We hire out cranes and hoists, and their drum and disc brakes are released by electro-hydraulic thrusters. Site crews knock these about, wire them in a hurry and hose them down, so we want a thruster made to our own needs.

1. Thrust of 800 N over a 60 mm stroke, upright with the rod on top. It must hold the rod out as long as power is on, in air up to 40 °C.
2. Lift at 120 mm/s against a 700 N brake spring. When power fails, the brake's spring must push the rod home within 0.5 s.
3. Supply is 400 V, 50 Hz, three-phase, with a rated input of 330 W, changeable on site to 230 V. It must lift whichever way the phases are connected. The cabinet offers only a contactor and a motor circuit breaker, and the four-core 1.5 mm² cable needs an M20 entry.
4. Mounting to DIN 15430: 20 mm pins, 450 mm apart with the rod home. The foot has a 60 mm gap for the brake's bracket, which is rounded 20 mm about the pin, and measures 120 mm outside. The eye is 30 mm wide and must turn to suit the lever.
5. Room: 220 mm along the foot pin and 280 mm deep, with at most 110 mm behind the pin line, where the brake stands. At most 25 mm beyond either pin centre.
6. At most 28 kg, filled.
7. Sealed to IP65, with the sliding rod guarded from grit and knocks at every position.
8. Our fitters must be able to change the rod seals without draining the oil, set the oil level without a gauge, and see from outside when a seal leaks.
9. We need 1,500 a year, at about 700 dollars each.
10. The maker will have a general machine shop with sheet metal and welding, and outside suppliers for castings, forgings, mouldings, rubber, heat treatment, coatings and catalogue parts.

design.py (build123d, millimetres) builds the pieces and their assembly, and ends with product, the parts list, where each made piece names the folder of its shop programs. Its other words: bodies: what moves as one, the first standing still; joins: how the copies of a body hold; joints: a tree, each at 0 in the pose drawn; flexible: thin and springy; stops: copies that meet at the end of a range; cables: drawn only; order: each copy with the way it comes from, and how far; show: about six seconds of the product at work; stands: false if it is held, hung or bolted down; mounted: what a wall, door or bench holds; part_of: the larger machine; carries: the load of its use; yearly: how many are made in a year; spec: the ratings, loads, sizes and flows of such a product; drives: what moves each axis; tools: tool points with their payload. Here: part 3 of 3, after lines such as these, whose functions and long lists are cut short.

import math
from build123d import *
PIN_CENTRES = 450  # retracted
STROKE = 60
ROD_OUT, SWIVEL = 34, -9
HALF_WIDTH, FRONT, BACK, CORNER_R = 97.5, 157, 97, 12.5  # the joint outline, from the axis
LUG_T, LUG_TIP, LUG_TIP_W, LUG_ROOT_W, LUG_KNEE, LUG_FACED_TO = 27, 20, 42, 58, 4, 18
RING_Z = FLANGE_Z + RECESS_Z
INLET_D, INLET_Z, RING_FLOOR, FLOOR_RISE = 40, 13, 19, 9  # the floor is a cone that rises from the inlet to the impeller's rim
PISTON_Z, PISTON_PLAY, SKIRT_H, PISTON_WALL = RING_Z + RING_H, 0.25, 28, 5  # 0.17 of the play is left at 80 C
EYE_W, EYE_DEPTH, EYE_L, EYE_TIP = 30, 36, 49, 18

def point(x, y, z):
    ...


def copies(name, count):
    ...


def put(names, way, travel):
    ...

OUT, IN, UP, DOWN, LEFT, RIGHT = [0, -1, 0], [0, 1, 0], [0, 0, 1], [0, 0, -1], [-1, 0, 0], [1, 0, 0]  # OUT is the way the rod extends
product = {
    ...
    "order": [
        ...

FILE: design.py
        {"group": "neck set", "steps": [
            {"put": ["Neck-1"]},
            put("Guide bush-1", IN, 40), put("Guide bush-2", OUT, 40),
            put("Back-up ring-1", IN, 20), put("Rod seal-1", IN, 20), put("Back-up ring-2", IN, 15), put("Seal circlip-1", IN, 15),
            put("Back-up ring-3", OUT, 20), put("Rod seal-2", OUT, 20), put("Wiper-1", OUT, 15),  # the room between the seals is packed with grease
            put("Neck O-ring-1", IN, 50)]},
        put("@neck set", OUT, 180),  # over a thin sleeve that keeps the lips off the rod's thread
        put("Cap-1", OUT, 90), put("Eye-1", OUT, 25),  # 25 N m, between the eye's cheeks and a key in the rod
        put(["Eye set screw-1", "Eye set screw tip-1"], [math.sin(math.radians(SWIVEL)), 0, -math.cos(math.radians(SWIVEL))], 15),
        # Upright and with the rod home, hydraulic oil HL 10 (DIN 51524) is poured in until, after a few strokes, it stands in both level tubes
        put(["Filler ring-1", "Bleed ring-1"], OUT, 10), put(["Filler plug-1", "Bleed plug-1"], OUT, 20),
        put(["Gland body-1", "Gland seal-1", "Gland nut-1"], LEFT, 15),
        {"group": "lid set", "steps": [{"put": ["Lid-1"]}, put("Lid gasket-1", DOWN, 10)]},
        put("@lid set", UP, 45), put(copies("Lid screw", 4), UP, 45),
        put("Rating plate-1", UP, 30), put(copies("Plate pin", 4), UP, 30),
        put("Oil label-1", OUT, 20),
        put("Heat label-1", UP, 20),
    ],
    "show": [
        {"move": {"stroke": -ROD_OUT}, "seconds": 0.8},
        {"move": {"motor": 1440, "stroke": STROKE - ROD_OUT}, "seconds": 1.5},
        {"move": {"motor": 2880}, "seconds": 1, "steady": True},
        {"move": {"stroke": -ROD_OUT}, "seconds": 1},
        {"move": {"swivel": 180 - SWIVEL}, "seconds": 0.8},
        {"move": {"motor": 4320, "stroke": STROKE - ROD_OUT}, "seconds": 1.2},
    ],
    "carries": [{"on": ["Eye-1"], "newtons": 800, "way": IN}],
    "stands": False,
    "mounted": ["Motor housing-1"],
    "part_of": "drum or disc brake",
    "spec": {
        "grams": 23000,  # filled; the 5 litres of oil, which leave 1.2 litres of air to expand into, are not drawn
        "size": [2 * HALF_WIDTH, LUG_TIP + PIN_CENTRES + ROD_OUT + EYE_TIP, FRONT + BACK],
        "volts": 400, "watts": 330, "ip": 65,  # with the site's cable in the gland
        # From the tank under the guide ring's floor, through the impeller, to the underside of the piston
        "flows": [{"of": "oil", "bar": 0.91, "in": point(45, 45, RING_Z + INLET_Z / 2), "out": point(30, 0, PISTON_Z + ROD_OUT - 5), "bore": 10}],
        "work": [{"drive": "stroke", "by": "fluid", "out": "stroke", "travel": STROKE, "newtons": 800, "rated": 920}],
        # The air in the shut tank reaches 0.45 bar at 80 C, and 0.65 at 100 C
        "loads": [{"on": "Eye-1", "newtons": 1030, "way": IN}, {"in": "Cylinder-1", "bar": 0.91}, {"in": "Tank-1", "bar": 0.65}],
    },
}
